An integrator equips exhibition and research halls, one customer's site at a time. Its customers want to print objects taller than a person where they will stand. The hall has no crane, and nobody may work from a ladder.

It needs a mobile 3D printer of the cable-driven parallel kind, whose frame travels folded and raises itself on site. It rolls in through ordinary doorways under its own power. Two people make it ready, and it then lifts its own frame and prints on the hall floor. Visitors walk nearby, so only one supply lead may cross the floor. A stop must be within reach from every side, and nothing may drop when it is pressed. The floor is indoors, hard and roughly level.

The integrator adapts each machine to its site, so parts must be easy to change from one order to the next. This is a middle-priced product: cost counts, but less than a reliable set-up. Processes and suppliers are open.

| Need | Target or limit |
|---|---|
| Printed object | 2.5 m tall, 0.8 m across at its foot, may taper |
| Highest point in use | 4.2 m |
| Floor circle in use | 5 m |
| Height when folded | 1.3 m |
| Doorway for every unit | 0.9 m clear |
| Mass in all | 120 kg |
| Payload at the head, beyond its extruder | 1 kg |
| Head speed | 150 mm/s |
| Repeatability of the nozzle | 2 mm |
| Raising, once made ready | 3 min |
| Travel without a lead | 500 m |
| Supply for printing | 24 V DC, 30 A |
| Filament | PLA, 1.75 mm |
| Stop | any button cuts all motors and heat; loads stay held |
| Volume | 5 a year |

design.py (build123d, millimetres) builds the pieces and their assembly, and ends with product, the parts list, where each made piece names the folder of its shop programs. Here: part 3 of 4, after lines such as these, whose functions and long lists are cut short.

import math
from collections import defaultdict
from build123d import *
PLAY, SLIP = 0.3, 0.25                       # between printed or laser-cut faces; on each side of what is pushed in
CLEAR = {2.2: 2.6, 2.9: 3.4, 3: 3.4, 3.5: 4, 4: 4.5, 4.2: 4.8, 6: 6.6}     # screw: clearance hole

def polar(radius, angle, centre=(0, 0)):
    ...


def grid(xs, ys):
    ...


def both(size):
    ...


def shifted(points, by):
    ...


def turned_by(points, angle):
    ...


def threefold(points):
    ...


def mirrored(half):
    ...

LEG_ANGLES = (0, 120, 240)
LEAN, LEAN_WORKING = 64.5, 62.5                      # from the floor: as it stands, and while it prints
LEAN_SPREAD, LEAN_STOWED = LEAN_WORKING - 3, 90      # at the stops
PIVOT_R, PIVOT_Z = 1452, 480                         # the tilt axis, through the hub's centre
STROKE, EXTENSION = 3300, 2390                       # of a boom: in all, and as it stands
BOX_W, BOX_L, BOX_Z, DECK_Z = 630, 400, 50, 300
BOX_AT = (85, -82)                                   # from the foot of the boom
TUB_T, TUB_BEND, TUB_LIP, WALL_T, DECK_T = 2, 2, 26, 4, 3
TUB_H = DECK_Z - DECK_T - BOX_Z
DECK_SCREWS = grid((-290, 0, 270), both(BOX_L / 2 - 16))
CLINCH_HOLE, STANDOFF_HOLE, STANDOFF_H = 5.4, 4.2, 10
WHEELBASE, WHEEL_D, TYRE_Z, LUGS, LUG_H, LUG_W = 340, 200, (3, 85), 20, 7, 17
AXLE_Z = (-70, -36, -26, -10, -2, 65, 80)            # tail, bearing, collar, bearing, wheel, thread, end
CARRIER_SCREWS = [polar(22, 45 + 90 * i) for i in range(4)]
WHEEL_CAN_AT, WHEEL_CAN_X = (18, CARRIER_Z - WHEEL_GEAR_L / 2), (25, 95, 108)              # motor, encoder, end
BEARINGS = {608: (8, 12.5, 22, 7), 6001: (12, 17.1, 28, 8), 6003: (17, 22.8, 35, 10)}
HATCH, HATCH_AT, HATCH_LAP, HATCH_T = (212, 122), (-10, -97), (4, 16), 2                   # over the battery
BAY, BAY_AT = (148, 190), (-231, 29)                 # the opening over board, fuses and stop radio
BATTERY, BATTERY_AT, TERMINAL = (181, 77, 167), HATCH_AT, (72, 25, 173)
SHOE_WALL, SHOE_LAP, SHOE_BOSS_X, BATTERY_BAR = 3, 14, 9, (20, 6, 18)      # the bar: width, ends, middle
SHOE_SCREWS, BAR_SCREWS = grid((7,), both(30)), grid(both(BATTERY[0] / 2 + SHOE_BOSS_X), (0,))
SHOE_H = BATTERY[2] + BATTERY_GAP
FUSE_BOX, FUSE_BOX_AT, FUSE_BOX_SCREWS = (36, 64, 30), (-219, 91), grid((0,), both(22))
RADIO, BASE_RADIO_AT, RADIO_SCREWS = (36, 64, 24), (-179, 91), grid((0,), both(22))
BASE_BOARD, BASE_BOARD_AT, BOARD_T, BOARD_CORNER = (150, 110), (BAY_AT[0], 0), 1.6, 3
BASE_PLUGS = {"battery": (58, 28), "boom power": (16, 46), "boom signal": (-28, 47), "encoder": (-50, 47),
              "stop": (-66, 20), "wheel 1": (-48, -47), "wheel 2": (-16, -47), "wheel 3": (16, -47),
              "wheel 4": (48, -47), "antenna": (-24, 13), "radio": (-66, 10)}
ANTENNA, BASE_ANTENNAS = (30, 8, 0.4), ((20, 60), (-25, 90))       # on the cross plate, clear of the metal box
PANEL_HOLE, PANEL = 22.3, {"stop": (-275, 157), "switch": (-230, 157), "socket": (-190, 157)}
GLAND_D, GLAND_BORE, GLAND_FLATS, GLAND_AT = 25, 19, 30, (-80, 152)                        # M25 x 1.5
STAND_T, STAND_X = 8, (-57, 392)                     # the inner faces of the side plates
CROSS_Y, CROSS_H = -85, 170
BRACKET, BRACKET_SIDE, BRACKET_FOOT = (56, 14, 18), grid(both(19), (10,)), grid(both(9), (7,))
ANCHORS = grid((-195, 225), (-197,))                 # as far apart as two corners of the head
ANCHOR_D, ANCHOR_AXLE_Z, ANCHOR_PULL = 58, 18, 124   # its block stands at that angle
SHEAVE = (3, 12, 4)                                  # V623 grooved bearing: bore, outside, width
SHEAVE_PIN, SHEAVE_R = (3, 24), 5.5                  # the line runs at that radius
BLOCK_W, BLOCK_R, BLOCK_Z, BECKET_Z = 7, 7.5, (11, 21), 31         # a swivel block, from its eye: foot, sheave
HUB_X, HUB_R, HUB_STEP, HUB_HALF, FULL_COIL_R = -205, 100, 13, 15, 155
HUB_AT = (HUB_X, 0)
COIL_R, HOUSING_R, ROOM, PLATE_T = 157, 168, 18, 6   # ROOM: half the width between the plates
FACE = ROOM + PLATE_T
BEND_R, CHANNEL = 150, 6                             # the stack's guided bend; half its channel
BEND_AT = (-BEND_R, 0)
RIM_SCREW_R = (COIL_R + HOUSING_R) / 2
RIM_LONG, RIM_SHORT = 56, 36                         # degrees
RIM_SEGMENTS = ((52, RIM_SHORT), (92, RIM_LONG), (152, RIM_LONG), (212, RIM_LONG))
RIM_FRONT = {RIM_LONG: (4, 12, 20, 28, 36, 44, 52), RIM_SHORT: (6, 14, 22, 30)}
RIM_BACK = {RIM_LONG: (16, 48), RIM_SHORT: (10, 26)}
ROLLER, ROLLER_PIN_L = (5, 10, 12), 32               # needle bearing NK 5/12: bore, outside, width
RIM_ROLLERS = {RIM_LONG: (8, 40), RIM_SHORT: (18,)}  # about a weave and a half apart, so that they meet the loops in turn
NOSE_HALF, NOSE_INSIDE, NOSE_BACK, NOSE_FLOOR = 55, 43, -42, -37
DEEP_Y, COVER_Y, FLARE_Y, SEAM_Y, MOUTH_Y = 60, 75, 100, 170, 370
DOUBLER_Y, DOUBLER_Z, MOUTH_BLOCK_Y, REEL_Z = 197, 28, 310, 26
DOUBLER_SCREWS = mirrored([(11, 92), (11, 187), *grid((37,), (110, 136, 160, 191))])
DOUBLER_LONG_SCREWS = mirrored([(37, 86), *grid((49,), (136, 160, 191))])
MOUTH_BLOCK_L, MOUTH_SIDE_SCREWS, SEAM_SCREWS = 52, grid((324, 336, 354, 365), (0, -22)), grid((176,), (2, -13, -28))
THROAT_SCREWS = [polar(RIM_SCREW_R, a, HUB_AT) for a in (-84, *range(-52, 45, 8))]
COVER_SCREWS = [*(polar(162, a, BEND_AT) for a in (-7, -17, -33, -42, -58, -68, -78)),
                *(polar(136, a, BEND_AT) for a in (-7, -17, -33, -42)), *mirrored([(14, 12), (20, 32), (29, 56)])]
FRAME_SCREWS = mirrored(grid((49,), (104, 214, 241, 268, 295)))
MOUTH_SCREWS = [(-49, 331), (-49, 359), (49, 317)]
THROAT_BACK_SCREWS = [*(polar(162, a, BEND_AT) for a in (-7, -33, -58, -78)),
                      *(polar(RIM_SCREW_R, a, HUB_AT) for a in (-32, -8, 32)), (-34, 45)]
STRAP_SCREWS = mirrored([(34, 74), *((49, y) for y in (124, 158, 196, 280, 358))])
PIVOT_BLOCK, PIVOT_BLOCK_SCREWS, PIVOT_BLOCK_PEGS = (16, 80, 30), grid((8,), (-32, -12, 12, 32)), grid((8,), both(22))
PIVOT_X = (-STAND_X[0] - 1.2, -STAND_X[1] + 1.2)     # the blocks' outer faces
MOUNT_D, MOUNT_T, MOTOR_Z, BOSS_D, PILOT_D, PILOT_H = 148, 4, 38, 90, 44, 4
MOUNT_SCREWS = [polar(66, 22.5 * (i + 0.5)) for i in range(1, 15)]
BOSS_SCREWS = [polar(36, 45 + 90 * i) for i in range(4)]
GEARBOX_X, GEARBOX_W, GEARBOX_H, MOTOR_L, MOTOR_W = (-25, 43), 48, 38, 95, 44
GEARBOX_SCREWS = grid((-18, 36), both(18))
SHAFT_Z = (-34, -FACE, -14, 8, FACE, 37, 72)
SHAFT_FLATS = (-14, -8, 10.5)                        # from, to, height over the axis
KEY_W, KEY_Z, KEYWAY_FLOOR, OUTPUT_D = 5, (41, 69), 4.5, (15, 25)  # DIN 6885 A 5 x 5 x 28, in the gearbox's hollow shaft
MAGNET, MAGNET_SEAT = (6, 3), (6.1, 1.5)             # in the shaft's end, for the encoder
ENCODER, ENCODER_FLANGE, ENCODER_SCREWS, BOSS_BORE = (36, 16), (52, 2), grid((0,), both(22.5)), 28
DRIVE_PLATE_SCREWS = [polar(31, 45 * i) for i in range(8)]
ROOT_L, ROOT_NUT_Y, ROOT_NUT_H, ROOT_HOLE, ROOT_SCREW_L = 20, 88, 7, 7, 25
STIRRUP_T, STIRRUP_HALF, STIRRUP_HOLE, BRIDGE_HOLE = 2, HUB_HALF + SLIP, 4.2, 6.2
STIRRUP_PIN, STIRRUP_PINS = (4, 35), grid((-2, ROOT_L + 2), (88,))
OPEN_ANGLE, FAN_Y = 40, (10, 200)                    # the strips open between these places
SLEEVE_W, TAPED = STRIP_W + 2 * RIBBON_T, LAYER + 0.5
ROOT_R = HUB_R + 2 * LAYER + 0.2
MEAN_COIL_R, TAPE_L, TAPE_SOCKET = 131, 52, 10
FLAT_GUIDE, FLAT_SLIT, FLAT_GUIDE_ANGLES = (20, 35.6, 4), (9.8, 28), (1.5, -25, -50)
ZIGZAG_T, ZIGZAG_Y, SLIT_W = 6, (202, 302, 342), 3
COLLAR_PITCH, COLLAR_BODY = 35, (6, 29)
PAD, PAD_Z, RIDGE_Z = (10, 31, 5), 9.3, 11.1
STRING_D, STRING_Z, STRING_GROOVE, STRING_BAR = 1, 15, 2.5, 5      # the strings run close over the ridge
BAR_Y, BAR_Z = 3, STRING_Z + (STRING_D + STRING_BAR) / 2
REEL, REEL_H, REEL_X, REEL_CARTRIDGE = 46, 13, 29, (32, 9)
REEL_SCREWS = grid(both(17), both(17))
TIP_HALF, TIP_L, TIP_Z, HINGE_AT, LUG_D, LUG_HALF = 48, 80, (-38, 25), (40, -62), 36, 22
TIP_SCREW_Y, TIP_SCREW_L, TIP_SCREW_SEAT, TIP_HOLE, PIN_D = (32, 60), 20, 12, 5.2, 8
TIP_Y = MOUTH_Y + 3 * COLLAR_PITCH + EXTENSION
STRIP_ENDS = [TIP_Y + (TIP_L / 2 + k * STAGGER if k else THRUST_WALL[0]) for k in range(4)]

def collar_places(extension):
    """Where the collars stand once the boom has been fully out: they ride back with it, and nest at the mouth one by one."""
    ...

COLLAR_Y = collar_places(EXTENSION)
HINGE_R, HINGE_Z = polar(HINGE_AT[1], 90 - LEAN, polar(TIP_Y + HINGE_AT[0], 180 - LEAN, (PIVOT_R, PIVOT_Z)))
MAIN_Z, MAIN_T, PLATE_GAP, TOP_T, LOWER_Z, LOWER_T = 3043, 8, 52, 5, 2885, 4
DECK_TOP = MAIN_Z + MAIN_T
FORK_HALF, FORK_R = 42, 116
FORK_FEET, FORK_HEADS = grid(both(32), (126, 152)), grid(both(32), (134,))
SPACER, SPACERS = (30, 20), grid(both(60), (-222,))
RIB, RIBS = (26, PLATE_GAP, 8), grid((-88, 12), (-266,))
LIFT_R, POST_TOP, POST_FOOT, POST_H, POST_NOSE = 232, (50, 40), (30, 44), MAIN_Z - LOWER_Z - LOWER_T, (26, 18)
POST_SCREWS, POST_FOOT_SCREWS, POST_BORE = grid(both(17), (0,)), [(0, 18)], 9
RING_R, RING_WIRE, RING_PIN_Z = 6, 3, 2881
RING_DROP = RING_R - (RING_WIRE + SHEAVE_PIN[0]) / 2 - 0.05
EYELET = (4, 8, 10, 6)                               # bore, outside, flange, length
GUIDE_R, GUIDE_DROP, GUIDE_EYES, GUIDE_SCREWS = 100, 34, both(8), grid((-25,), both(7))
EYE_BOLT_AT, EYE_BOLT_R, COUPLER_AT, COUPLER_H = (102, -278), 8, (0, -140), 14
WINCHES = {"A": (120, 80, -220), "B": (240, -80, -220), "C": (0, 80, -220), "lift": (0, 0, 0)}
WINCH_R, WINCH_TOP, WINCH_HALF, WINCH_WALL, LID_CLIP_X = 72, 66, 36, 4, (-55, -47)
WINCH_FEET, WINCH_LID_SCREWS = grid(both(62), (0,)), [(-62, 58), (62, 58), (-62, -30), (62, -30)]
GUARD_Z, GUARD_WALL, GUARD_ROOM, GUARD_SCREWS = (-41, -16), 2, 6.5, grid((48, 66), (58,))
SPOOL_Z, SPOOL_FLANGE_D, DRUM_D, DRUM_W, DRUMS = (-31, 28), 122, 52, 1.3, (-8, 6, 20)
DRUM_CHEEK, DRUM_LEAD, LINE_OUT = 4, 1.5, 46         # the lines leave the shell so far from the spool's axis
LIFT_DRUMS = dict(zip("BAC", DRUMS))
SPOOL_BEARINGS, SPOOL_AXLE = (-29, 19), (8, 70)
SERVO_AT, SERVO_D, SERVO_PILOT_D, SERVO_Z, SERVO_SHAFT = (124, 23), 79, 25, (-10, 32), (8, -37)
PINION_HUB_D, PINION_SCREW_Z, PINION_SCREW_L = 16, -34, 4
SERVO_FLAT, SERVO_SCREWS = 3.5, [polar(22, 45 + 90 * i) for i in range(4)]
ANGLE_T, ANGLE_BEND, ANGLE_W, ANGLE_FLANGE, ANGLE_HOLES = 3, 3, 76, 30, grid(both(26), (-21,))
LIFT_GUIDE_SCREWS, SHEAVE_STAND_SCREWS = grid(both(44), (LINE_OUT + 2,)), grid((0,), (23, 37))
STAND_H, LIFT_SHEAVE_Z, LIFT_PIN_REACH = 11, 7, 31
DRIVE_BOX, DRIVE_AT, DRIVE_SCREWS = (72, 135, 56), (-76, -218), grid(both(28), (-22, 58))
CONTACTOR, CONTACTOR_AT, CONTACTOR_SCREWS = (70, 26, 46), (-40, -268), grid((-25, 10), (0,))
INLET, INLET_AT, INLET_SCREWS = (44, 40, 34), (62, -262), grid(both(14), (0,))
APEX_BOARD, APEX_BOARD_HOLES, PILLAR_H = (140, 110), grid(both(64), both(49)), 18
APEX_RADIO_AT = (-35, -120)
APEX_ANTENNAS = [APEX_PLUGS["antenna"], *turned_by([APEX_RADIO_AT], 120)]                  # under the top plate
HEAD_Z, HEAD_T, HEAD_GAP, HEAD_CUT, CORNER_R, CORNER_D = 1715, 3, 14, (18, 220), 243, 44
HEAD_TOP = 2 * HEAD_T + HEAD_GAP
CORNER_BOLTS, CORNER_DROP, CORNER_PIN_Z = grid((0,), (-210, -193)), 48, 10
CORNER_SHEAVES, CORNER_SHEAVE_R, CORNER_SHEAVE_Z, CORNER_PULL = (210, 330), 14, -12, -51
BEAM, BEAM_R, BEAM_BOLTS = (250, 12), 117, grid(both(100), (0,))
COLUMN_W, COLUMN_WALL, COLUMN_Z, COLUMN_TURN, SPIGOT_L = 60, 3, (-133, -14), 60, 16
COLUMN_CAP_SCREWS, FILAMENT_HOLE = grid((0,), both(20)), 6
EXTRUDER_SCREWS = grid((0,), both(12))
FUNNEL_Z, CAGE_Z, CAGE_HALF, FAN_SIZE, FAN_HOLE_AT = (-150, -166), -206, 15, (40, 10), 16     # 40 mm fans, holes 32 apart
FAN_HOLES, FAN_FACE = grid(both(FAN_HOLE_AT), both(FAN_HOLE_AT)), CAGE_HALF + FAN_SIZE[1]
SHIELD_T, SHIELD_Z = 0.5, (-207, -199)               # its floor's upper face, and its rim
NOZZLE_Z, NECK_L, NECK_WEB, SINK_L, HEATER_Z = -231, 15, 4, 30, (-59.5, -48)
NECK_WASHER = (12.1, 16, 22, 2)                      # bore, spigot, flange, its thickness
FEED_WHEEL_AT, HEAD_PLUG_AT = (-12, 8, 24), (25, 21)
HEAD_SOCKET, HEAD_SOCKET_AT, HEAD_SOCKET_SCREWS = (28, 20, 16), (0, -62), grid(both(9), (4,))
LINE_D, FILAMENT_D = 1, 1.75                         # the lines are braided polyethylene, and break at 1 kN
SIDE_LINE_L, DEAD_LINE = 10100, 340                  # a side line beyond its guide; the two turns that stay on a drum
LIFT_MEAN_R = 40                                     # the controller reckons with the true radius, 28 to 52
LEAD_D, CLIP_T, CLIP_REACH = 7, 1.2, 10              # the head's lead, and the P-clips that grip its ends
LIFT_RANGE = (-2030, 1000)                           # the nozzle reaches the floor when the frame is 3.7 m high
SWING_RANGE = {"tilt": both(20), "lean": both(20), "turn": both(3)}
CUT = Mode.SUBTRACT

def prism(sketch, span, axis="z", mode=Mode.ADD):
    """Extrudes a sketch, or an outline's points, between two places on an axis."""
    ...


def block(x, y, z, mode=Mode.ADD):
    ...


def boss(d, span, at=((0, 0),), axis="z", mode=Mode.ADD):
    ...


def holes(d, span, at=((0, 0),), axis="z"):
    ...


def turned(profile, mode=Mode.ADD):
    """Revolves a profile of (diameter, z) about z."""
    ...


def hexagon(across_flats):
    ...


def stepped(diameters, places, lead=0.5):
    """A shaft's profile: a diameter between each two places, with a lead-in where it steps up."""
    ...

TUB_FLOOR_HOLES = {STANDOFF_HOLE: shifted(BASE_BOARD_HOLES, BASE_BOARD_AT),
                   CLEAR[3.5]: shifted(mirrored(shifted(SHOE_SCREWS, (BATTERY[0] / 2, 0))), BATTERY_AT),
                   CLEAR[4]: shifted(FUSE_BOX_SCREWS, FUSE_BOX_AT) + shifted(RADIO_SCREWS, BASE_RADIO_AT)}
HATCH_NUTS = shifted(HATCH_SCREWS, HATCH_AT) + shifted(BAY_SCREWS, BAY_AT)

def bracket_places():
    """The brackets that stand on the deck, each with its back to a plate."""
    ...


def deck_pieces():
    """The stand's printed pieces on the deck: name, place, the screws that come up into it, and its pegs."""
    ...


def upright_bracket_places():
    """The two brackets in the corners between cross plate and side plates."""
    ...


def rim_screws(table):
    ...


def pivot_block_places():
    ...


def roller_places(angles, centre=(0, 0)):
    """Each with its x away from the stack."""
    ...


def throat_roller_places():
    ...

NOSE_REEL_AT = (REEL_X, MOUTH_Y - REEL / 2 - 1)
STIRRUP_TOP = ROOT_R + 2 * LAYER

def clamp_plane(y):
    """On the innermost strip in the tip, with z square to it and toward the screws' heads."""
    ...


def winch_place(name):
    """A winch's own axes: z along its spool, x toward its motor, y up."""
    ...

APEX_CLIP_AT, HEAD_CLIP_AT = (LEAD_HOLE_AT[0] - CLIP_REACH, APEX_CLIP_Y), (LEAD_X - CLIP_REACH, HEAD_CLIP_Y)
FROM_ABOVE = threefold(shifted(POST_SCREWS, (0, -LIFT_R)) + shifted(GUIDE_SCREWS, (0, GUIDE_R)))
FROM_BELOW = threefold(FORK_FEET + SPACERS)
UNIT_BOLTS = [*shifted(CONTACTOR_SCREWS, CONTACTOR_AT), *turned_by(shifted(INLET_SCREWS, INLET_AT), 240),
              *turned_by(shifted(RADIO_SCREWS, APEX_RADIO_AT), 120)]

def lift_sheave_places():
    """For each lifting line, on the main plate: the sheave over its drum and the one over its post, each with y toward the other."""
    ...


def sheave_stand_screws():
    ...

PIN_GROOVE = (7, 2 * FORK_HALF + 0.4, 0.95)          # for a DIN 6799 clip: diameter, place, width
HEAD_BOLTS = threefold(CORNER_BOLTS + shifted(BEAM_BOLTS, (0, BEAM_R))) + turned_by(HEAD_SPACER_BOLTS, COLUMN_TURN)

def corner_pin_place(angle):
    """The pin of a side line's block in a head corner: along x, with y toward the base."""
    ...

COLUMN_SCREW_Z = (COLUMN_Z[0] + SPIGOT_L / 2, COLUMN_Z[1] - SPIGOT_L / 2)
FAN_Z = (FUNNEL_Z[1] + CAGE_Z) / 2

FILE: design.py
def make_shoulder_screw():
    """ISO 7379: an 8 x 10 shoulder over M6, from the shoulder's end."""
    with BuildPart() as screw:
        turned([(0, -11), (6, -11), (6, 0), (7.96, 0), (7.96, 10), (13, 10), (13, 15.5), (0, 15.5)])
        prism(hexagon(4), (12, 15.5), mode=CUT)
    return screw.part


def make_set_screw(d, length):
    with BuildPart() as screw:
        turned([(0, -length), (0.8 * d, -length), (d, 0.1 * d - length), (d, 0), (0, 0)])
        prism(hexagon(d / 2), (-d / 2, 0), mode=CUT)
    return screw.part


def make_nut(d, across_flats, high):
    with BuildPart() as nut:
        prism(hexagon(across_flats), (0, high))
        holes(d, (0, high))
    return nut.part


def make_lock_nut(d, across_flats, hexagon_high):
    """ISO 10511, with its nylon ring."""
    with BuildPart() as nut:
        prism(hexagon(across_flats), (0, hexagon_high))
        turned([(0, hexagon_high), (0.94 * across_flats, hexagon_high), (0.8 * across_flats, d + 1), (0, d + 1)])
        holes(d, (0, d + 1))
    return nut.part


def make_grooved_pin(d, length, grooved):
    # The ridges beside its three grooves, which bite into the nylon, are left out
    with BuildPart() as pin:
        turned(stepped((d,), (0, length), d / 10))
        for angle in LEG_ANGLES:
            prism(turned_by([(0.4 * d, 0), (d, -0.3 * d), (d, 0.3 * d)], angle), (length - grooved, length), mode=CUT)
    return pin.part


def make_cable_clip():
    """A P-clip, about its screw."""
    eye = [(CLIP_REACH, CLIP_T + LEAD_D / 2)]
    with BuildPart() as clip:
        block((-5, CLIP_REACH), both(4), (0, CLIP_T))
        boss(LEAD_D + 2 * CLIP_T, both(4), eye, "y")
        holes(LEAD_D, both(4), eye, "y")
        holes(CLEAR[3], (0, CLIP_T))
    return clip.part


def make_round(*profile):
    with BuildPart() as part:
        turned(profile)
    return part.part


def make_dowel(d, length):
    return make_round(*stepped((d,), (0, length), min(d / 10, 0.5)))


def make_sleeve(bore, outside, start, end):
    return make_round((bore, start), (outside, start), (outside, end), (bore, end))


def make_flanged(bore, outside, flange, thick, length):
    """A bush, eyelet or clinch nut: its flange stands on z = 0."""
    return make_round((bore, -length), (outside, -length), (outside, 0), (flange, 0), (flange, thick), (bore, thick))


def make_bearing_rings(number):
    bore, middle, outside, wide = BEARINGS[number]
    return make_sleeve(bore, middle, 0, wide), make_sleeve(middle + 0.1, outside, 0, wide)


def make_sheave():
    bore, outside, wide = SHEAVE
    return make_round((bore, -wide / 2), (outside, -wide / 2), (outside, -1.5), (outside - 2.4, 0),
                      (outside, 1.5), (outside, wide / 2), (bore, wide / 2))


def make_line_ring():
    with BuildPart() as ring:
        Torus(RING_R, RING_WIRE / 2, rotation=(0, 90, 0))
    return ring.part


def make_line_block(becket=False):
    """A swivel block with a ball-bearing sheave, about its eye; the line pulls toward +z."""
    # Eye, cheeks and sheave are drawn as one
    foot, axle = BLOCK_Z
    wide, gap = both(BLOCK_W / 2), both(SHEAVE[2] / 2)
    with BuildPart() as line_block:
        prism(mirrored([(3, foot), (BLOCK_R - 0.5, axle - 2)]), wide, "x")
        boss(2 * BLOCK_R, wide, [(0, axle)], "x")
        if becket:
            prism(mirrored([(BLOCK_R - 0.5, axle + 2), (2.5, BECKET_Z + 3)]), wide, "x")
        block(gap, both(BLOCK_R), (foot + 3, 2 * BECKET_Z), CUT)
        boss(2 * SHEAVE_R - LINE_D, gap, [(0, axle)], "x")
        if becket:
            boss(3, gap, [(0, BECKET_Z)], "x")
        add(make_line_ring())
        boss(RING_WIRE - 0.4, (RING_R, foot))
    return line_block.part


def make_e_clip():
    with BuildPart() as clip:
        boss(14, (0, 0.9))
        holes(PIN_GROOVE[0], (0, 0.9))
        block((0, 7), both(3), (0, 0.9), CUT)
    return clip.part


# ---------------------------------------------------------------- where the copies go, and in which order
UP, DOWN, AHEAD, BEHIND, RIGHT, LEFT = (0, 0, 1), (0, 0, -1), (0, 1, 0), (0, -1, 0), (1, 0, 0), (-1, 0, 0)
places, bodies = defaultdict(list), defaultdict(list)
joins, joints, stops, couples, drives, slings, cables = [], [], [], [], [], [], []


def point(frame, *at):
    return [round(v, 3) for v in (frame * Pos(*at)).position]


def heading(frame, way):
    return [round(v, 6) for v in (frame * Pos(*way)).position - frame.position]


def facing(at, way):
    return Plane(at, z_dir=way).location


def upright(points, z):
    return [Pos(x, y, z) for x, y in points]


def inverted(points, z):
    return [Pos(x, y, z) * Rot(180, 0, 0) for x, y in points]


class Bench:
    """A group that is built aside: it notes each copy's place and body, and the step that puts it in."""

    def __init__(self, name, frame, body):
        self.name, self.frame, self.body, self.steps = name, frame, body, []

    def copy(self, piece, spot, body=None):
        places[piece].append(self.frame * spot)
        name = f"{piece}-{len(places[piece])}"
        bodies[body or self.body].append(name)
        return name

    def step(self, names, spot, way, travel):
        """The way is one direction, or a list of moves from the place outward."""
        frame = self.frame * spot
        how = {"path": [heading(frame, move) for move in way]} if isinstance(way, list) else {"from": heading(frame, way), "travel": travel}
        self.steps.append({"put": names, **how})

    def put(self, piece, *spots, way=UP, travel=22, body=None, **join):
        """Copies that come in the same way, along their own axes; press=name or glue=name joins them."""
        spots = spots or [Location()]
        names = [self.copy(piece, spot, body) for spot in spots]
        self.step(names, spots[0], way, travel)
        joins.extend([name, other, kind] for name in names for kind, other in join.items())
        return names[0]

    def unit(self, fixed, moving, spot, body, way=UP, travel=22, fixed_body=None):
        """A bought motor or bearing: its fixed and its moving part in one step."""
        names = [self.copy(fixed, spot, fixed_body), self.copy(moving, spot, body)]
        self.step(names, spot, way, travel)
        return names

    def lay(self, piece, how, spot=Location(), body=None):
        name = self.copy(piece, spot, body)
        self.steps.append({"put": [name], "in_place": how})
        return name

    def take(self, other, way=UP, travel=40):
        self.steps.append({"group": other.name, "steps": other.steps})
        self.step(["@" + other.name], self.frame.inverse() * other.frame, way, travel)


def joint(name, kind, on, moves, frame, at=(0, 0, 0), axis=UP, downward=False, **more):
    """The chain of bodies runs up leg A to the apex, and downward through the other two."""
    if downward:
        on, moves, axis = moves, on, [-v for v in axis]
    joints.append({"name": name, "type": kind, "on": on, "moves": moves, "at": point(frame, *at),
                   "axis": heading(frame, axis), **more})


def cable(d, finish, *corners, bend=4):
    """A cable that runs straight between corners (body, frame, point), and is rounded over so many diameters at each."""
    spots = [Vector(point(frame, *at)) for _, frame, at in corners]
    through = []
    for i, (start, end) in enumerate(zip(spots, spots[1:])):
        share = 0.48 if 0 < i < len(spots) - 2 else 0.9
        way, reach = (end - start).normalized(), min(bend * d, share * (end - start).length)
        for k, at in ((i, start + way * reach * (i > 0)), (i + 1, end - way * reach * (i < len(spots) - 2))):
            through.append([corners[k][0], [round(v, 2) for v in at], [round(v, 4) for v in way]])
    cables.append({"d": d, "finish": finish, "through": through})


def on(body, frame, *points):
    return [(body, frame, at) for at in points]


LEGS = {name: Rot(0, 0, angle) for name, angle in zip("ABC", LEG_ANGLES)}
STAND = Pos(0, PIVOT_R, DECK_Z)
BOX = Pos(BOX_AT[0], PIVOT_R + BOX_AT[1], 0)
UNIT = Pos(0, PIVOT_R, PIVOT_Z) * Rot(0, 0, 180) * Rot(LEAN, 0, 0)
WHEELS = [Plane((x, y, WHEEL_D / 2), (0, -y, 0), (x, 0, 0)).location
          for x, y in grid(both(BOX_W / 2), both(WHEELBASE / 2))]
HEAD = Pos(0, 0, HEAD_Z)
COLUMN = HEAD * Rot(0, 0, COLUMN_TURN)
WORLD = Location()


def build_wheel_drive(base, frame, wheel):
    spindle = Bench(f"{wheel} axle", frame, base)
    axle = spindle.put("Axle", body=wheel)
    rings = [spindle.unit("Wheel bearing", "Wheel bearing inner", Pos(0, 0, z), wheel, way, travel)
             for z, way, travel in ((AXLE_Z[1], DOWN, 46), (AXLE_Z[3], UP, 92))]
    bench = Bench(f"{wheel} drive", frame, base)
    carrier = bench.put("Bearing carrier")
    bench.take(spindle, DOWN, 118)
    for outer, inner in rings:
        joins.extend([[outer, carrier, "press"], [inner, axle, "press"]])
    motor = bench.unit("Wheel motor", "Wheel motor output", WORLD, wheel, DOWN, 40)
    joint(wheel, "hinge", base, wheel, frame, (0, 0, AXLE_Z[3]))
    # It has no brake of its own: the worm locks itself
    drives.append({"joint": wheel, "by": motor, "rated": 4, "peak": 7, "speed": 120, "brake": True})
    return bench


def build_deck(leg):
    frame, to_box = LEGS[leg] * STAND, Pos(BOX_AT)
    bench = Bench(f"deck {leg}", frame, f"base {leg}")
    deck = bench.put("Deck", to_box * Pos(0, 0, -DECK_T))
    bench.put("Clinch nut", *(to_box * s for s in inverted(HATCH_NUTS, -DECK_T)), press=deck)
    for piece, at in zip(("Stop button", "Main switch", "Charging socket"), PANEL.values()):
        bench.put(piece, to_box * Pos(at), travel=36)
    bench.put("Panel nut", *inverted(shifted(PANEL.values(), BOX_AT), -DECK_T), travel=34)
    bench.put("Cable gland", *inverted(shifted([GLAND_AT], BOX_AT), -DECK_T))
    bench.put("Gland nut", to_box * Pos(GLAND_AT))
    for piece, spot, screws, _ in deck_pieces():
        name = bench.put(piece, spot)
        bench.put("Screw 3.5x16", *(spot * s for s in inverted(screws, -DECK_T)))
        if piece == "Line anchor":
            fit_eye(bench, "Anchor block", spot * Pos(0, 0, ANCHOR_AXLE_Z), ANCHOR_PULL, name)
    for x, way in ((STAND_X[0] - STAND_T, DOWN), (STAND_X[1], UP)):
        plate = bench.put("Side plate", Pos(x, 0) * Plane.YZ.location, way=way)
        side = way[2]
        inner = x + STAND_T * (side < 0)
        bench.put("Flanged bush", facing((inner, 0, PIVOT_Z - DECK_Z), (-side, 0, 0)), press=plate)
    plate = bench.put("Cross plate", Pos(0, CROSS_Y + STAND_T) * Plane.XZ.location, way=AHEAD, travel=220)
    bench.put("Antenna", *(Plane((x, CROSS_Y + STAND_T, z), RIGHT, AHEAD).location for x, z in BASE_ANTENNAS),
              way=[(0, 0, 5), (0, -170, 0)], glue=plate)
    for spot in upright_bracket_places():
        bench.put("Stand bracket", spot)
        bench.put("Screw 3.5x19", *(spot * s for s in inverted(BRACKET_FOOT, -STAND_T)))
    for spot in bracket_places() + upright_bracket_places():
        bench.put("Screw 3.5x19", *(spot * facing((x, -STAND_T, z), BEHIND) for x, z in BRACKET_SIDE))
    return bench

def build_base(leg):
    frame, base = LEGS[leg] * BOX, f"base {leg}"
    floor, board = BOX_Z + TUB_T, BOX_Z + STANDOFF_H
    bench = Bench(f"leg {leg}", frame, base)
    tub = bench.put("Tub", Pos(0, 0, BOX_Z))
    for x, way in ((-BOX_W / 2, DOWN), (BOX_W / 2 - WALL_T, UP)):
        bench.put("End wall", Pos(x, 0, BOX_Z) * Plane.YZ.location, way=way, weld=tub)       # TIG, stitched
    for side, row in ((-1, DECK_SCREWS[::2]), (1, DECK_SCREWS[1::2])):
        bench.put("Clinch nut", *inverted(row, BOX_Z + TUB_H - TUB_T), way=[(0, 0, 5), (0, 30 * side, 0), (0, 0, -30)], press=tub)
    bench.put("Standoff", *upright(TUB_FLOOR_HOLES[STANDOFF_HOLE], BOX_Z), way=DOWN, press=tub)
    for i, spot in enumerate(WHEELS, 1):
        bench.take(build_wheel_drive(base, frame * spot, f"wheel {leg}{i}"),
                   [(0, 0, -86), (30, 0, 0), heading(spot.inverse(), (0, 0, 260))])
        bench.put("Screw M4x45", *(spot * s for s in upright(CARRIER_SCREWS, 0)), travel=47)
    bench.put("Battery shoe", *(Pos(*BATTERY_AT, floor) * Rot(0, 0, angle) * Pos(BATTERY[0] / 2, 0) for angle in (0, 180)), travel=250)
    bench.put("Screw 3.5x16", *inverted(TUB_FLOOR_HOLES[CLEAR[3.5]], BOX_Z))
    bench.put("Fuse box", Pos(*FUSE_BOX_AT, floor), travel=250)
    bench.put("Stop radio", Pos(*BASE_RADIO_AT, floor), travel=250)
    bench.put("Screw M4x10", *inverted(TUB_FLOOR_HOLES[CLEAR[4]], BOX_Z))
    bench.put("Battery", Pos(*BATTERY_AT, floor), travel=250)
    holder = Bench(f"battery bar {leg}", frame * Pos(*BATTERY_AT, floor + SHOE_H), base)
    holder.put("Battery pad", way=DOWN, glue=holder.put("Battery bar"))
    bench.take(holder, travel=90)
    bench.put("Screw 3.5x16", *upright(shifted(BAR_SCREWS, BATTERY_AT), floor + SHOE_H + BATTERY_BAR[1]))
    bench.put("Base board", Pos(*BASE_BOARD_AT, board), travel=240)
    bench.put("Screw M3x6", *upright(TUB_FLOOR_HOLES[STANDOFF_HOLE], board + BOARD_T))
    bench.take(build_deck(leg))
    bench.put("Hatch", Pos(*HATCH_AT, DECK_Z))
    bench.put("Service hatch", Pos(*BAY_AT, DECK_Z))
    bench.put("Screw M4x10", *upright(DECK_SCREWS, DECK_Z), *upright(HATCH_NUTS, DECK_Z + HATCH_T))
    for i, spot in enumerate(WHEELS, 1):
        wheel = Bench(f"wheel {leg}{i}", frame * spot, f"wheel {leg}{i}")
        tyre = wheel.put("Tyre")
        wheel.put("Wheel rim", travel=90, glue=tyre)
        bench.take(wheel, travel=84)
        bench.put("Hub cap", spot, body=wheel.body)
    return bench


def build_hub(leg, frame):
    bench = Bench(f"hub {leg}", frame * Pos(HUB_AT), f"hub {leg}")
    hub = bench.put("Hub")
    shaft = bench.put("Hub shaft", way=DOWN, travel=88)
    bench.put("Magnet", Pos(0, 0, SHAFT_Z[0] + MAGNET_SEAT[1] - MAGNET[1]), way=DOWN, glue=shaft)
    bench.put("Drive plate", Pos(0, 0, SHAFT_FLATS[0]), way=DOWN, travel=28)
    bench.put("Screw 4.2x22", *inverted(DRIVE_PLATE_SCREWS, SHAFT_FLATS[0]), travel=25)
    bench.put("Nut M6", Plane((ROOT_L / 2, ROOT_NUT_Y + ROOT_NUT_H, 0), UP, BEHIND).location, way=RIGHT)
    bench.put("Root stirrup", way=AHEAD, travel=35)
    bench.put("Stirrup pin", *upright(STIRRUP_PINS, -STIRRUP_PIN[1] / 2), travel=36, press=hub)
    return bench


def fit_reel(bench, x, y, bar_y):
    """Its outlet points at the middle of the boom. Gives the string's way down to its bar."""
    spot = Pos(x, y, REEL_Z) * Rot(0, 0, math.copysign(90, x))
    bench.put("String reel", spot)
    bench.put("Reel case", spot)
    bench.put("Screw 2.2x16", *(spot * s for s in upright(REEL_SCREWS, REEL_H - 3)))
    return [(bench.body, bench.frame * spot, (0, REEL / 2, 4)),
            *on(bench.body, bench.frame, (0, y + 4, REEL_Z + 2), (0, bar_y - BAR_Y, STRING_Z))]


def fit_wall(bench, piece, spot, rollers, screws):
    """A part of the wall round the coil gets its rollers, and is screwed onto the back plate."""
    wall = Bench(f"{piece.lower()} {len(places[piece]) + 1}", bench.frame * spot, bench.body)
    name = wall.put(piece)
    for roller in rollers:
        wall.put("Roller", roller, way=[(-ROLLER[1], 0, 0), (0, 0, 2 * ROOM)])
        wall.put("Roller pin", roller * Pos(0, 0, -ROLLER_PIN_L / 2), way=DOWN, travel=2 * ROOM, press=name)
    bench.take(wall, travel=64)
    bench.put("Screw 2.9x16", *(spot * s for s in inverted(screws, -FACE)))


def fit_hub_bearing(bench, piece, spot, screws, hub):
    cover = Bench(f"{hub} {piece.lower()}", bench.frame * spot, bench.body)
    holder = cover.put(piece)
    outer, inner = cover.unit("Hub bearing", "Hub bearing inner", WORLD, hub, DOWN)
    joins.append([outer, holder, "press"])
    bench.take(cover, travel=54)
    bench.put("Screw M3x10", *(spot * s for s in upright(screws, MOUNT_T)))
    return inner


def build_boom_unit(leg):
    frame, n, downward = LEGS[leg] * UNIT, "ABC".index(leg) + 1, leg != "A"
    housing, hub, boom, tip = (f"{name} {leg}" for name in ("housing", "hub", "boom", "tip"))
    bench = Bench(f"boom unit {leg}", frame, housing)
    bench.put("Back plate", Pos(0, 0, -FACE))
    rings = [fit_hub_bearing(bench, "Back boss", *inverted([HUB_AT], -FACE), BOSS_SCREWS, hub)]
    for spot in pivot_block_places():
        pivot = bench.put("Pivot block", spot)
        bench.put("Screw 2.9x16", *(spot * s for s in inverted(PIVOT_BLOCK_SCREWS, -FACE)))
        bench.put("Insert M6", spot * facing((0, 0, 0), LEFT), press=pivot)
    for start, size in RIM_SEGMENTS:
        fit_wall(bench, "Rim segment" if size == RIM_LONG else "Short rim segment", Pos(HUB_AT) * Rot(0, 0, start),
                 roller_places(RIM_ROLLERS[size]), [polar(RIM_SCREW_R, a) for a in RIM_BACK[size]])
    fit_wall(bench, "Throat", WORLD, throat_roller_places(), THROAT_BACK_SCREWS)
    bench.put("Nose", way=AHEAD)
    bench.put("Mouth block", travel=58)
    for screw, at in (("Screw 2.9x9.5", SEAM_SCREWS), ("Screw 2.9x19", MOUTH_SIDE_SCREWS)):
        for side in (-1, 1):
            bench.put(screw, *(facing((side * NOSE_HALF, y, z), (side, 0, 0)) for y, z in at))
    bench.put("Nose strap", Pos(0, 0, NOSE_BACK - PLATE_T), way=DOWN)
    bench.put("Screw 2.9x16", *inverted(STRAP_SCREWS, NOSE_BACK - PLATE_T))
    bench.put("Flat guide", *(Pos(polar(BEND_R, a, BEND_AT)) * Rot(0, 0, a) * Pos(0, FLAT_GUIDE[2] / 2) * Plane.XZ.location
                              for a in FLAT_GUIDE_ANGLES), way=AHEAD, travel=38)
    bench.put("Zigzag guide", *(Pos(0, y + ZIGZAG_T) * Plane.XZ.location for y in ZIGZAG_Y), way=AHEAD, travel=44)
    bench.take(build_hub(leg, frame), travel=54)
    coil, fan, strips = bench.copy("Boom coil", WORLD, hub), bench.copy("Boom fan", WORLD), bench.copy("Boom strips", WORLD, boom)
    # Coil, fan and strips are the same four strips. They are threaded through the guides with their ribbons on, their root is
    # screwed through the rim's notch while it lies bare, and the motor winds them once the housing is shut; one step here
    bench.steps.append({"put": [coil, fan, strips], "in_place": "wound"})
    bench.lay("Coil ribbons", "wound", body=hub)
    ribbons = [bench.lay(piece, "wound", body=boom) for piece in ("Inner ribbon", "Outer ribbon")]
    joins.append([*ribbons, "sew"])
    # The ribbons are fast to hub and tip, and only pass through the housing
    slings.extend([ribbon, housing, tip] for ribbon in ribbons)
    bench.put("Set screw M6", Plane((HUB_X + ROOT_L / 2, STIRRUP_TOP + STIRRUP_T + 0.6, 0), UP, AHEAD).location,
              way=[(0, 0, ROOT_SCREW_L + 2), (40, 0, 0)], body=hub)
    bench.put("Front plate", Pos(*HUB_AT, ROOM), travel=54)
    bench.put("Throat cover", Pos(0, 0, ROOM))
    bench.put("Nose frame")
    bench.put("Screw 2.9x16", *upright(rim_screws(RIM_FRONT) + THROAT_SCREWS + COVER_SCREWS + FRAME_SCREWS + MOUTH_SCREWS, FACE))
    bench.put("Frame doubler")
    bench.put("Screw 2.9x9.5", *upright(DOUBLER_SCREWS, DOUBLER_Z))
    bench.put("Screw 2.9x19", *upright(DOUBLER_LONG_SCREWS, DOUBLER_Z))
    rings.append(fit_hub_bearing(bench, "Motor mount", Pos(*HUB_AT, FACE), MOUNT_SCREWS, hub))
    joins.extend([ring, f"Hub shaft-{n}", "press"] for ring in rings)
    bench.put("Key", Pos(HUB_AT), way=[(0, KEY_W, 0), (0, 0, 40)], body=hub)
    motor = bench.unit("Boom motor", "Boom motor output", Pos(*HUB_AT, MOTOR_Z), hub, travel=36)
    bench.put("Screw 4.2x50", *upright(shifted(GEARBOX_SCREWS, HUB_AT), MOTOR_Z + GEARBOX_H), travel=52)
    bench.put("Hub encoder", *inverted([HUB_AT], -MOTOR_Z))
    bench.put("Screw 2.9x9.5", *inverted(shifted(ENCODER_SCREWS, HUB_AT), -MOTOR_Z - ENCODER_FLANGE[1]))

    nested, string = {}, fit_reel(bench, *NOSE_REEL_AT, MOUTH_Y - BAR_Y)
    for i, (y, home, above, side) in enumerate(zip(COLLAR_Y, collar_places(0), (*COLLAR_Y[1:], TIP_Y), (-1, 1, -1)), 1):
        name = f"collar {leg}{i}"
        collar = Bench(name, frame * Pos(0, y), name)
        ring = collar.put("Inner collar" if side < 0 else "Outer collar")
        pad = collar.put("Drag pad", Pos(0, (COLLAR_PITCH - PAD[1]) / 2, PAD_Z), way=BEHIND, travel=COLLAR_PITCH, glue=ring)
        cable(STRING_D, "white plastic", *string, (name, collar.frame, (0, BAR_Y, STRING_Z)), bend=3)
        string = fit_reel(collar, side * REEL_X, REEL / 2 + 1, COLLAR_PITCH - BAR_Y)
        bench.take(collar, AHEAD, STRIP_ENDS[-1] - y + 2)
        joint(name, "slide", boom, name, collar.frame, axis=AHEAD, range=[home - y, above - COLLAR_PITCH - y],
              after=dict(nested), holds_by=[pad, strips])
        nested[name] = home - y

    tape = bench.lay("End tape", "wound", Pos(0, TIP_Y), tip)
    end = Bench(tip, frame * Pos(0, TIP_Y), tip)
    tip_block = end.put("Tip block")
    joins.append([tape, tip_block, "glue"])
    for side in (-1, 1):
        end.put("Flanged bush", facing((side * LUG_HALF, *HINGE_AT), (side, 0, 0)), press=tip_block)
    seats = [clamp_plane(y).offset(TIP_SCREW_SEAT).location for y in TIP_SCREW_Y]
    end.put("Insert M5", *seats, travel=30, press=tip_block)
    bench.take(end, AHEAD, STRIP_ENDS[-1] - TIP_Y + 2)
    bench.put("Screw M5x20", *(Pos(0, TIP_Y) * spot for spot in seats), travel=42, body=tip)
    cable(STRING_D, "white plastic", *string, (tip, end.frame, (0, BAR_Y, STRING_Z)), bend=3)
    # The thread of the centre seam, which runs with the boom from the hub to the tip
    cable(0.5, "white plastic", (hub, frame, (HUB_X, ROOT_R, SLEEVE_W / 2 + 0.2)),
          *on(housing, frame, *((*polar(r, a, HUB_AT), SLEEVE_W / 2 + 0.2) for r, a in ((116, 135), (128, 180), (140, 225), (BEND_R, 270))),
              *((*polar(BEND_R, a, BEND_AT), SLEEVE_W / 2) for a in (-90, -70, -50, -25, 0)),
              (0, FAN_Y[1], RIDGE_Z), (0, MOUTH_Y, RIDGE_Z)), (tip, frame, (0, TIP_Y - TAPE_L, RIDGE_Z)))

    joint(hub, "hinge", housing, hub, frame, (*HUB_AT, 0))
    joint(f"slip {leg}", "slide", housing, boom, frame, (0, ZIGZAG_Y[1], 0), AHEAD, range=both(PLAY), holds_by=[strips, fan])
    # The controller ends the stroke by the hub's absolute encoder. A leg comes fully home and upright only when it is unpinned
    # for transport: as a tripod, the wide boxes meet when the booms are 140 short of home, at a height of 1.1 m.
    joint(boom, "slide", housing, tip, frame, (0, TIP_Y * (0.56 if downward else 0.54), 0), AHEAD, downward,
          range=[-EXTENSION, STROKE - EXTENSION], flexes=strips, after=nested)
    couples.append({"follows": hub, "drive": boom, "ratio": math.degrees(1 / MEAN_COIL_R), "cable": True})
    # The brake is the self-locking worm
    drives.append({"joint": boom, "by": motor, "rated": 145, "peak": 200, "speed": 35, "brake": True})
    return bench


def build_leg(leg):
    frame, n = LEGS[leg] * UNIT, "ABC".index(leg) + 1
    bench = build_base(leg)
    bench.take(build_boom_unit(leg), AHEAD, 260)
    for x, side in zip(PIVOT_X, (1, -1)):            # with threadlocker
        bench.put("Pivot screw", BOX.inverse() * UNIT * facing((x, 0, 0), (side, 0, 0)), travel=24, body=f"housing {leg}")
    swing = [LEAN_SPREAD - LEAN, LEAN_STOWED - LEAN]
    joint(f"tilt {leg}", "hinge", f"base {leg}", f"housing {leg}", frame, (*HUB_AT, 0), RIGHT, leg != "A", range=swing)
    joint(f"apex {leg}", "hinge", f"tip {leg}", "apex", frame, (0, TIP_Y + HINGE_AT[0], HINGE_AT[1]), LEFT, leg != "A",
          range=swing)
    for end in swing:
        stops.append({"joint": f"tilt {leg}", "at": end, "between": [f"Back plate-{n}", f"Tilt cradle-{n}"]})
        stops.append({"joint": f"apex {leg}", "at": end, "between": [f"Tip block-{n}", f"Hinge fork-{n}"]})
    return bench


def fit_winch(apex, name):
    spot, spool_body, rotor = winch_place(name), f"winch {name}", f"winch motor {name}"
    wheel = Bench(f"spool {name}", spot, spool_body)
    spool = wheel.put("Spool")
    rings = [wheel.unit("Spool bearing inner", "Spool bearing", Pos(0, 0, z), spool_body, way, fixed_body="apex")
             for z, way in zip(SPOOL_BEARINGS, (DOWN, UP))]
    winch = Bench(spool_body, spot, "apex")
    shell = winch.put("Winch shell")
    if name != "lift":
        winch.put("Eyelet", *(facing((-WINCH_R, LINE_OUT, z), LEFT) for z in DRUMS[:2]), glue=shell)
    winch.put("Spool axle", Pos(0, 0, -SPOOL_AXLE[1] / 2), press=shell)
    winch.take(wheel, travel=68)                     # it slides on its axle, and comes out with the lid off
    joins.extend([outer, spool, "press"] for _, outer in rings)
    belt = winch.lay("Belt", "wound")
    winch.put("Winch lid")
    winch.put("Screw 2.9x16", *upright(WINCH_LID_SCREWS, WINCH_HALF))
    servo = Bench(rotor, spot * Pos(*SERVO_AT, SERVO_Z[0]), "apex")
    servo.put("Motor angle")
    turn = Rot(0, 0, 90 if name == "lift" else 0)                             # the lift motor's socket points down
    motor = servo.unit("Winch motor", "Winch motor shaft", turn, rotor, travel=34)
    servo.put("Screw M4x10", *inverted(SERVO_SCREWS, -ANGLE_T), travel=12)
    pinion = servo.put("Pinion", turn * Pos(0, 0, -SERVO_Z[0]), way=DOWN, travel=26, body=rotor)
    servo.put("Set screw M3", turn * facing((0, SERVO_FLAT + PINION_SCREW_L, PINION_SCREW_Z - SERVO_Z[0]), AHEAD),
              travel=8, body=rotor)
    winch.take(servo, travel=24)
    apex.take(winch, BEHIND, 20)
    bolts, over = shifted(ANGLE_HOLES, (SERVO_AT[0], SERVO_Z[0])), WINCH_TOP + MAIN_T
    apex.put("Screw 3.5x19", *(spot * facing((x, over, z), AHEAD) for x, z in WINCH_FEET))
    apex.put("Screw M4x20", *(spot * facing((x, over, z), AHEAD) for x, z in bolts))
    apex.put("Nut M4", *(spot * facing((x, WINCH_TOP - ANGLE_T, z), BEHIND) for x, z in bolts), travel=10)
    apex.put("Belt guard", spot, way=DOWN, travel=28)                         # once the belt is tensioned
    apex.put("Screw 2.9x16", *(spot * s for s in inverted(GUARD_SCREWS, GUARD_Z[0])))
    joint(spool_body, "hinge", "apex", spool_body, spot)
    joint(rotor, "hinge", "apex", rotor, servo.frame)
    couples.append({"follows": rotor, "drive": spool_body, "between": [pinion, spool], "belt": belt})
    # 0.6 N m rated and 1.15 at 8 A, 6:1. The lifting lines are doubled, and lose a tenth in their sheaves; rated on the full drum,
    # they carry 75 N with head, payload and 5 N in each fall of the side lines.
    if name == "lift":
        drives.append({"joint": "lift", "by": motor, "rated": 118, "peak": 225, "speed": 300, "brake": True})
    else:
        drives.append({"joint": spool_body, "by": motor, "rated": 3.4, "peak": 6.5, "speed": 750, "brake": True})


def build_apex():
    bench = Bench("apex", WORLD, "apex")
    top = DECK_TOP + PLATE_GAP
    plate = bench.put("Main plate", Pos(0, 0, MAIN_Z))
    bench.put("Hinge fork", *(leg * Pos(0, HINGE_R, HINGE_Z) for leg in LEGS.values()))
    bench.put("Plate spacer", *(leg * s for leg in LEGS.values() for s in upright(SPACERS, DECK_TOP)))
    bench.put("Plate rib", *(Pos(x, y, DECK_TOP) * Plane.YZ.location for x, y in RIBS), way=AHEAD, glue=plate)
    guide = Bench("lift guide", Pos(0, 0, DECK_TOP), "apex")
    holder = guide.put("Lift guide")
    for leg, (over_drum, over_post) in zip(LEGS, lift_sheave_places()):
        fit_sheave(guide, over_drum, holder)
        stand = Bench(f"sheave stand {leg}", guide.frame * over_post, "apex")
        fit_sheave(stand, WORLD, stand.put("Sheave stand"))
        bench.take(stand)
    bench.take(guide)
    bench.put("Screw 3.5x16", *inverted(sheave_stand_screws(), MAIN_Z))
    bench.put("Screw 3.5x19", *inverted(FROM_BELOW + LIFT_GUIDE_SCREWS, MAIN_Z))
    bench.put("Eye bolt", *(LEGS["C"] * s for s in inverted([EYE_BOLT_AT], MAIN_Z)))
    bench.put("Nut M6", LEGS["C"] * Pos(*EYE_BOLT_AT, DECK_TOP))
    bench.put("Stop radio", LEGS["B"] * Pos(*APEX_RADIO_AT, DECK_TOP))
    bench.put("Contactor", Pos(*CONTACTOR_AT, DECK_TOP))
    bench.put("Power inlet", LEGS["C"] * Pos(*INLET_AT, DECK_TOP))
    bench.put("Screw M4x16", *inverted(UNIT_BOLTS, MAIN_Z))
    bench.put("Pillar", *upright(APEX_BOARD_HOLES, DECK_TOP))
    bench.put("Screw M3x14", *inverted(APEX_BOARD_HOLES, MAIN_Z))
    fit_clip(bench, LEGS["C"] * Pos(*APEX_CLIP_AT, DECK_TOP), "Screw M3x14", MAIN_T)
    for name in WINCHES:
        fit_winch(bench, name)
    for name, leg in LEGS.items():
        shelf = Bench(f"line guide {name}", leg * Pos(0, GUIDE_R, MAIN_Z), "apex")
        guide = shelf.put("Line guide")
        shelf.put("Eyelet", *upright(grid(GUIDE_EYES, (0,)), EYELET[3] - GUIDE_DROP), glue=guide)
        bench.take(shelf, DOWN)
        post = bench.put("Line post", leg * Pos(0, -LIFT_R, MAIN_Z), way=DOWN)
        fit_eye(bench, "Line ring", leg * Pos(0, -LIFT_R, RING_PIN_Z), -90, post, "upper ring" if name == "A" else None)
    bench.put("Servo drive", Pos(*DRIVE_AT, MAIN_Z), way=DOWN)
    bench.put("Screw M4x16", *upright(shifted(DRIVE_SCREWS, DRIVE_AT), DECK_TOP))
    bench.put("Screw 3.5x19", *upright(FROM_ABOVE, DECK_TOP))
    lower = Bench("lower plate", Pos(0, 0, LOWER_Z), "apex")
    lower.put("Lower plate")
    lower.put("Tube coupler", LEGS["C"] * Pos(*COUPLER_AT, LOWER_T))
    lower.put("Nut M6", *(LEGS["C"] * s for s in inverted([COUPLER_AT], 0)))
    bench.take(lower, DOWN)
    bench.put("Screw 2.9x16", *inverted(threefold(shifted(POST_FOOT_SCREWS, (0, -LIFT_R))), LOWER_Z))
    bench.put("Apex board", Pos(0, 0, DECK_TOP + PILLAR_H), travel=40)
    bench.put("Screw M3x6", *upright(APEX_BOARD_HOLES, DECK_TOP + PILLAR_H + BOARD_T))
    lid = Bench("top plate", Pos(0, 0, top), "apex")
    plate = lid.put("Top plate")
    lid.put("Antenna", *inverted(APEX_ANTENNAS, 0), glue=plate)
    bench.take(lid)
    bench.put("Screw 3.5x16", *upright(threefold(FORK_HEADS + SPACERS), top + TOP_T))
    return bench


def fit_clip(bench, spot, screw, plate_t):
    bench.put("Cable clip", spot)
    bench.put(screw, spot * Pos(0, 0, CLIP_T))
    bench.put("Nut M3", spot * Pos(0, 0, -plate_t) * Rot(180, 0, 0), travel=8)


def fit_pin(bench, pin_at, holder):
    return bench.put("Sheave pin", pin_at * facing((-SHEAVE_PIN[1] / 2, 0, 0), RIGHT), travel=46, press=holder)


def fit_sheave(bench, spot, holder):
    axle = spot * Pos(0, 0, LIFT_SHEAVE_Z)
    bench.put("Sheave", axle * Plane.YZ.location, way=AHEAD)
    fit_pin(bench, axle, holder)


def eye_place(pin_at, pull):
    """A ring or a block's eye on a pin along x, drawn by its line at that angle from y."""
    return pin_at * Rot(pull - 90, 0, 0) * Pos(0, 0, RING_DROP)


def fit_eye(bench, piece, pin_at, pull, holder, body=None):
    eye = bench.put(piece, eye_place(pin_at, pull), body=body)
    pin = fit_pin(bench, pin_at, holder)
    if not body:
        joins.append([eye, pin, "linked"])


def build_head():
    tool = Bench("hot end", COLUMN, "head")
    tool.put("Hot end mount")
    web = FUNNEL_Z[1] + NECK_WASHER[3]
    for spot in (*inverted([(0, 0)], web), Pos(0, 0, web + NECK_WEB)):
        tool.put("Neck washer", spot, travel=50)
    tool.unit("Hot end", "Heater block", Pos(0, 0, FUNNEL_Z[1]), "head", DOWN, 58)
    tool.put("Neck nut", Pos(0, 0, web + NECK_WEB + NECK_WASHER[3]), travel=48)
    tool.put("Nozzle", Pos(0, 0, NOZZLE_Z), way=DOWN)
    for side in (-1, 1):
        tool.put("Fan", Plane((side * CAGE_HALF, 0, FAN_Z), AHEAD, (side, 0, 0)).location)
    tool.put("Heat shield", way=AHEAD, travel=45)
    for side in (-1, 1):                                                      # the lower screws hold the shield too
        tool.put("Screw 2.9x19", *(facing((side * (FAN_FACE + SHIELD_T * (z < 0)), y, FAN_Z + z), (side, 0, 0))
                                   for y, z in FAN_HOLES))
    tool.put("Column")
    tool.put("Column cap")
    for y in both(COLUMN_W / 2):
        tool.put("Screw 2.9x16", *(facing((0, y, z), (0, y, 0)) for z in COLUMN_SCREW_Z))

    feeder = Bench("feeder", COLUMN * Pos(0, 0, HEAD_TOP), "head")
    feeder.put("Head plate", Rot(0, 0, -COLUMN_TURN) * Pos(0, 0, -HEAD_T))
    wheel = facing(FEED_WHEEL_AT, LEFT)
    extruder = [feeder.copy("Extruder", WORLD), feeder.copy("Extruder wheel", wheel, "feed")]
    feeder.step(extruder, WORLD, UP, 20)
    feeder.put("Screw M3x10", *inverted(EXTRUDER_SCREWS, -HEAD_T))
    arm = Rot(0, 0, -COLUMN_TURN) * LEGS["C"]
    fit_clip(feeder, arm * Pos(HEAD_CLIP_AT), "Screw M3x10", HEAD_T)
    feeder.put("Head socket", arm * Pos(HEAD_SOCKET_AT))
    feeder.put("Screw M4x10", *(arm * s for s in inverted(shifted(HEAD_SOCKET_SCREWS, HEAD_SOCKET_AT), -HEAD_T)))
    joint("feed", "hinge", "head", "feed", feeder.frame * wheel)
    drives.append({"joint": "feed", "by": extruder, "rated": 0.35, "peak": 0.45, "speed": 360})

    bench = Bench("head", HEAD, "head")
    bench.put("Head plate")
    bench.take(tool, DOWN)
    bench.put("Screw 2.9x16", *upright(turned_by(COLUMN_CAP_SCREWS, COLUMN_TURN), HEAD_T))
    for name, leg in LEGS.items():
        spot = leg * Pos(0, -CORNER_R)
        corner = bench.put("Head corner", spot, way=BEHIND, travel=40)
        for angle in CORNER_SHEAVES:
            fit_eye(bench, "Line block", spot * corner_pin_place(angle), CORNER_PULL, corner)
        fit_eye(bench, "Line block", leg * Pos(0, -LIFT_R, CORNER_PIN_Z), 90, corner, "lower ring" if name == "A" else None)
    bench.put("Head beam", *(leg * Pos(0, BEAM_R, HEAD_T) for leg in LEGS.values()))
    bench.put("Head spacer", Pos(0, 0, HEAD_T) * Rot(0, 0, COLUMN_TURN))
    bench.take(feeder)
    bench.put("Screw M3x25", *upright(HEAD_BOLTS, HEAD_TOP), travel=27)
    bench.put("Nut M3", *inverted(HEAD_BOLTS, 0), travel=8)
    return bench


def build_robot():
    """The apex lies on a trestle 1 m high. The legs are rolled up to it with their booms in, and are pinned; only then does
    the frame lift itself, and the head is hung. For service it is lowered onto the trestle before a pin is drawn."""
    floor, legs = Bench("robot", WORLD, "apex"), [build_leg(leg) for leg in LEGS]
    floor.take(build_apex())
    for leg, frame in zip(legs, LEGS.values()):
        floor.take(leg, AHEAD, 200)
        pin = frame * Pos(-FORK_HALF, HINGE_R, HINGE_Z) * Plane.YZ.location
        shank = floor.put("Hinge pin", pin, way=[(0, 0, -96), (160, 0, 0)])
        floor.put("E-clip", pin * Pos(0, 0, PIN_GROOVE[1]) * Rot(0, 0, -90), way=LEFT, travel=60, snap=shank)
    floor.take(build_head(), DOWN)
    # The head hangs on three parallel lifting lines, which keep it level, and the side winches pull it about.
    upper, lower = Pos(0, -LIFT_R, RING_PIN_Z), HEAD * Pos(0, -LIFT_R, CORNER_PIN_Z)
    joint("swing", "ball", "apex", "upper ring", upper, slack=True, range=SWING_RANGE)
    joint("lift", "slide", "upper ring", "lower ring", lower, (0, 0, RING_R), slack=True, range=list(LIFT_RANGE))
    joint("level", "ball", "lower ring", "head", lower, slack=True, range=SWING_RANGE,
          holds_by=next(drive["by"] for drive in drives if drive["joint"] == "lift"))      # by way of the other two lines
    couples.insert(0, {"follows": "winch lift", "drive": "lift", "ratio": math.degrees(2 / LIFT_MEAN_R), "cable": True})
    return floor.steps


def round_block(body, frame):
    """The two corners of a line that turns back round a block's sheave."""
    return on(body, frame, *((0, side * SHEAVE_R, BLOCK_Z[1] - SHEAVE_R) for side in (1, -1)))


def wound_radius(length):
    """Where a line leaves its drum when so much of it is wound up."""
    return math.sqrt(((DRUM_D + LINE_D) / 2) ** 2 + length * LINE_D / math.pi)


def rigging(extension=EXTENSION, lean=LEAN, nozzle_z=HEAD_Z + NOZZLE_Z, x=0, y=0):
    """How far the bases have rolled out, how deep the head hangs, and the radius at which each side line leaves its drum."""
    along = TIP_Y + extension - EXTENSION + HINGE_AT[0]
    inward, high = polar(HINGE_AT[1], 90 - lean, polar(along, 180 - lean, (0, PIVOT_Z)))
    spread, rise, head_z = HINGE_R - inward - PIVOT_R, high - HINGE_Z, nozzle_z - NOZZLE_Z
    anchor = PIVOT_R + ANCHORS[0][1] + spread
    lines = [math.hypot(anchor - GUIDE_R, MAIN_Z + rise - DECK_Z) + 2 * math.hypot(across, anchor - out - CORNER_R / 2, head_z - DECK_Z)
             for angle in LEG_ANGLES for across, out in turned_by([(x, y)], -angle)]
    return spread, RING_PIN_Z + rise - head_z - CORNER_PIN_Z, [wound_radius(SIDE_LINE_L - line) for line in lines]


def rig_lines():
    # The turns on the drums are left out
    line, lift_r = "grey plastic", wound_radius(DEAD_LINE - 2 * LIFT_RANGE[0])
    for (leg, frame), radius in zip(LEGS.items(), rigging()[2]):
        base, winch = f"base {leg}", winch_place(leg)
        for side, at, drum, eye, angle in zip((-1, 1), ANCHORS, DRUMS, GUIDE_EYES, CORNER_SHEAVES):
            anchor = eye_place(frame * STAND * Pos(*at, ANCHOR_AXLE_Z), ANCHOR_PULL)
            corner = HEAD * frame * Rot(0, 0, side * 120) * Pos(0, -CORNER_R)
            cable(LINE_D, line, (f"winch {leg}", winch, (0, radius, drum)),
                  *on("apex", winch, (10 - WINCH_R, LINE_OUT, drum), (-WINCH_R - 5, LINE_OUT, drum)),
                  *on("apex", frame, (eye, GUIDE_R, MAIN_Z - GUIDE_DROP + 10), (eye, GUIDE_R, MAIN_Z - GUIDE_DROP - 2)),
                  *round_block(base, anchor), *round_block("head", eye_place(corner * corner_pin_place(angle), CORNER_PULL)),
                  (base, anchor, (0, 0, BECKET_Z + 1.5)), bend=5)
        upper, lower = ("upper ring", "lower ring") if leg == "A" else ("apex", "head")
        over, drum = DECK_TOP + LIFT_SHEAVE_Z + SHEAVE_R, LIFT_DRUMS[leg]
        cable(LINE_D, line, ("winch lift", winch_place("lift"), (-lift_r, 0, drum)), ("apex", WORLD, (-drum, LINE_OUT, over)),
              *on("apex", frame, (0, -LIFT_R, over), (0, -LIFT_R, MAIN_Z - 20)), (upper, frame, (2.5, 2.5 - LIFT_R, RING_PIN_Z)),
              *round_block(lower, eye_place(HEAD * frame * Pos(0, -LIFT_R, CORNER_PIN_Z), 90)),
              (upper, frame, (0, -LIFT_R, RING_PIN_Z - RING_DROP - RING_R - RING_WIRE / 2)), bend=5)

def wire_base(leg):
    base, housing, box, unit = f"base {leg}", f"housing {leg}", LEGS[leg] * BOX, LEGS[leg] * UNIT
    under, loft_z = DECK_Z - 34, 190

    def plug(name, aside=0):
        x, y = shifted([BASE_PLUGS[name]], BASE_BOARD_AT)[0]
        return on(base, box, (x + aside, y, loft_z - 30), (x + aside, y, BOX_Z + STANDOFF_H + BOARD_T))

    def terminal(side):
        x, y, z = BATTERY_AT[0] + side * TERMINAL[0], BATTERY_AT[1] + TERMINAL[1], BOX_Z + TUB_T + TERMINAL[2]
        return on(base, box, (x, y, z), (x, y, z + 30), (x, y + 50, z + 30))

    def on_top(size, at, along):
        x, y = shifted([(0, along)], at)[0]
        return on(base, box, (x, y, loft_z), (x, y, BOX_Z + TUB_T + size[2]))

    def fuse(along):
        return on_top(FUSE_BOX, FUSE_BOX_AT, along)

    def panel(name, aside):
        x, y = PANEL[name]
        return on(base, box, (x + aside, y, loft_z + 30), (x + aside, y, under))

    cable(4, "red rubber", *terminal(1), *fuse(-20))
    cable(4, "red rubber", *fuse(0)[::-1], *panel("switch", 5))
    cable(4, "red rubber", *panel("switch", -5)[::-1], *plug("battery", 3.6))
    cable(4, "black rubber", *terminal(-1), *plug("battery", -3.6))
    cable(3, "red rubber", *fuse(20)[::-1], *panel("socket", 4))
    cable(3, "black rubber", *terminal(-1), *panel("socket", -4))
    for side in (1, -1):
        cable(2, "yellow rubber", *panel("stop", side * 4)[::-1], *plug("stop", side * 1.25))
    cable(4, "yellow rubber", *on_top(RADIO, BASE_RADIO_AT, -20)[::-1], *plug("radio"))
    for i, spot in enumerate(WHEELS, 1):
        x, y, z = point(spot, WHEEL_CAN_X[2] + 27, *WHEEL_CAN_AT)
        cable(5, "black rubber", (base, box * spot, (WHEEL_CAN_X[2], *WHEEL_CAN_AT)),
              *on(base, box, (x, y, z), (x, y, loft_z - 30)), *plug(f"wheel {i}"))
    end, (x, y) = HUB_X + GEARBOX_X[1] + MOTOR_L, GLAND_AT
    for d, name, aside in ((6, "boom power", 3.3), (4, "boom signal", -3.8)):
        z = MOTOR_Z + MOTOR_W / 2 + aside
        cable(d, "black rubber", *on(housing, unit, (end, 0, z), (end + 75, 0, z)),
              *on(base, box, (x, y + aside, DECK_Z + 70), (x, y + aside, loft_z + 40)), *plug(name))
    z = -MOTOR_Z - ENCODER[1] / 2
    cable(4, "black rubber", *on(housing, unit, (HUB_X + ENCODER[0] / 2, 0, z), (-120, 0, z), (0, -110, -34)),
          (base, box, (x - 50, y - 60, DECK_Z + 30)),                                                # slack for the tilt
          *on(base, box, (x - 6, y - 1, DECK_Z + 40), (x - 6, y - 1, loft_z + 40)), *plug("encoder"))
    for (across, high), aside, end in zip(BASE_ANTENNAS, (-3, 0), (plug("antenna"), on_top(RADIO, BASE_RADIO_AT, 20))):
        cable(1.2, "grey rubber", *on(base, LEGS[leg] * STAND, *((across, CROSS_Y + STAND_T + out, z) for out, z in
                                                                 ((ANTENNA[2], high), (8, high), (8, 3)))),
              *on(base, box, (x + 6, y - 40, DECK_Z + 3), (x + 6, y + aside, DECK_Z + 22), (x + 6, y + aside, loft_z + 40)), *end)
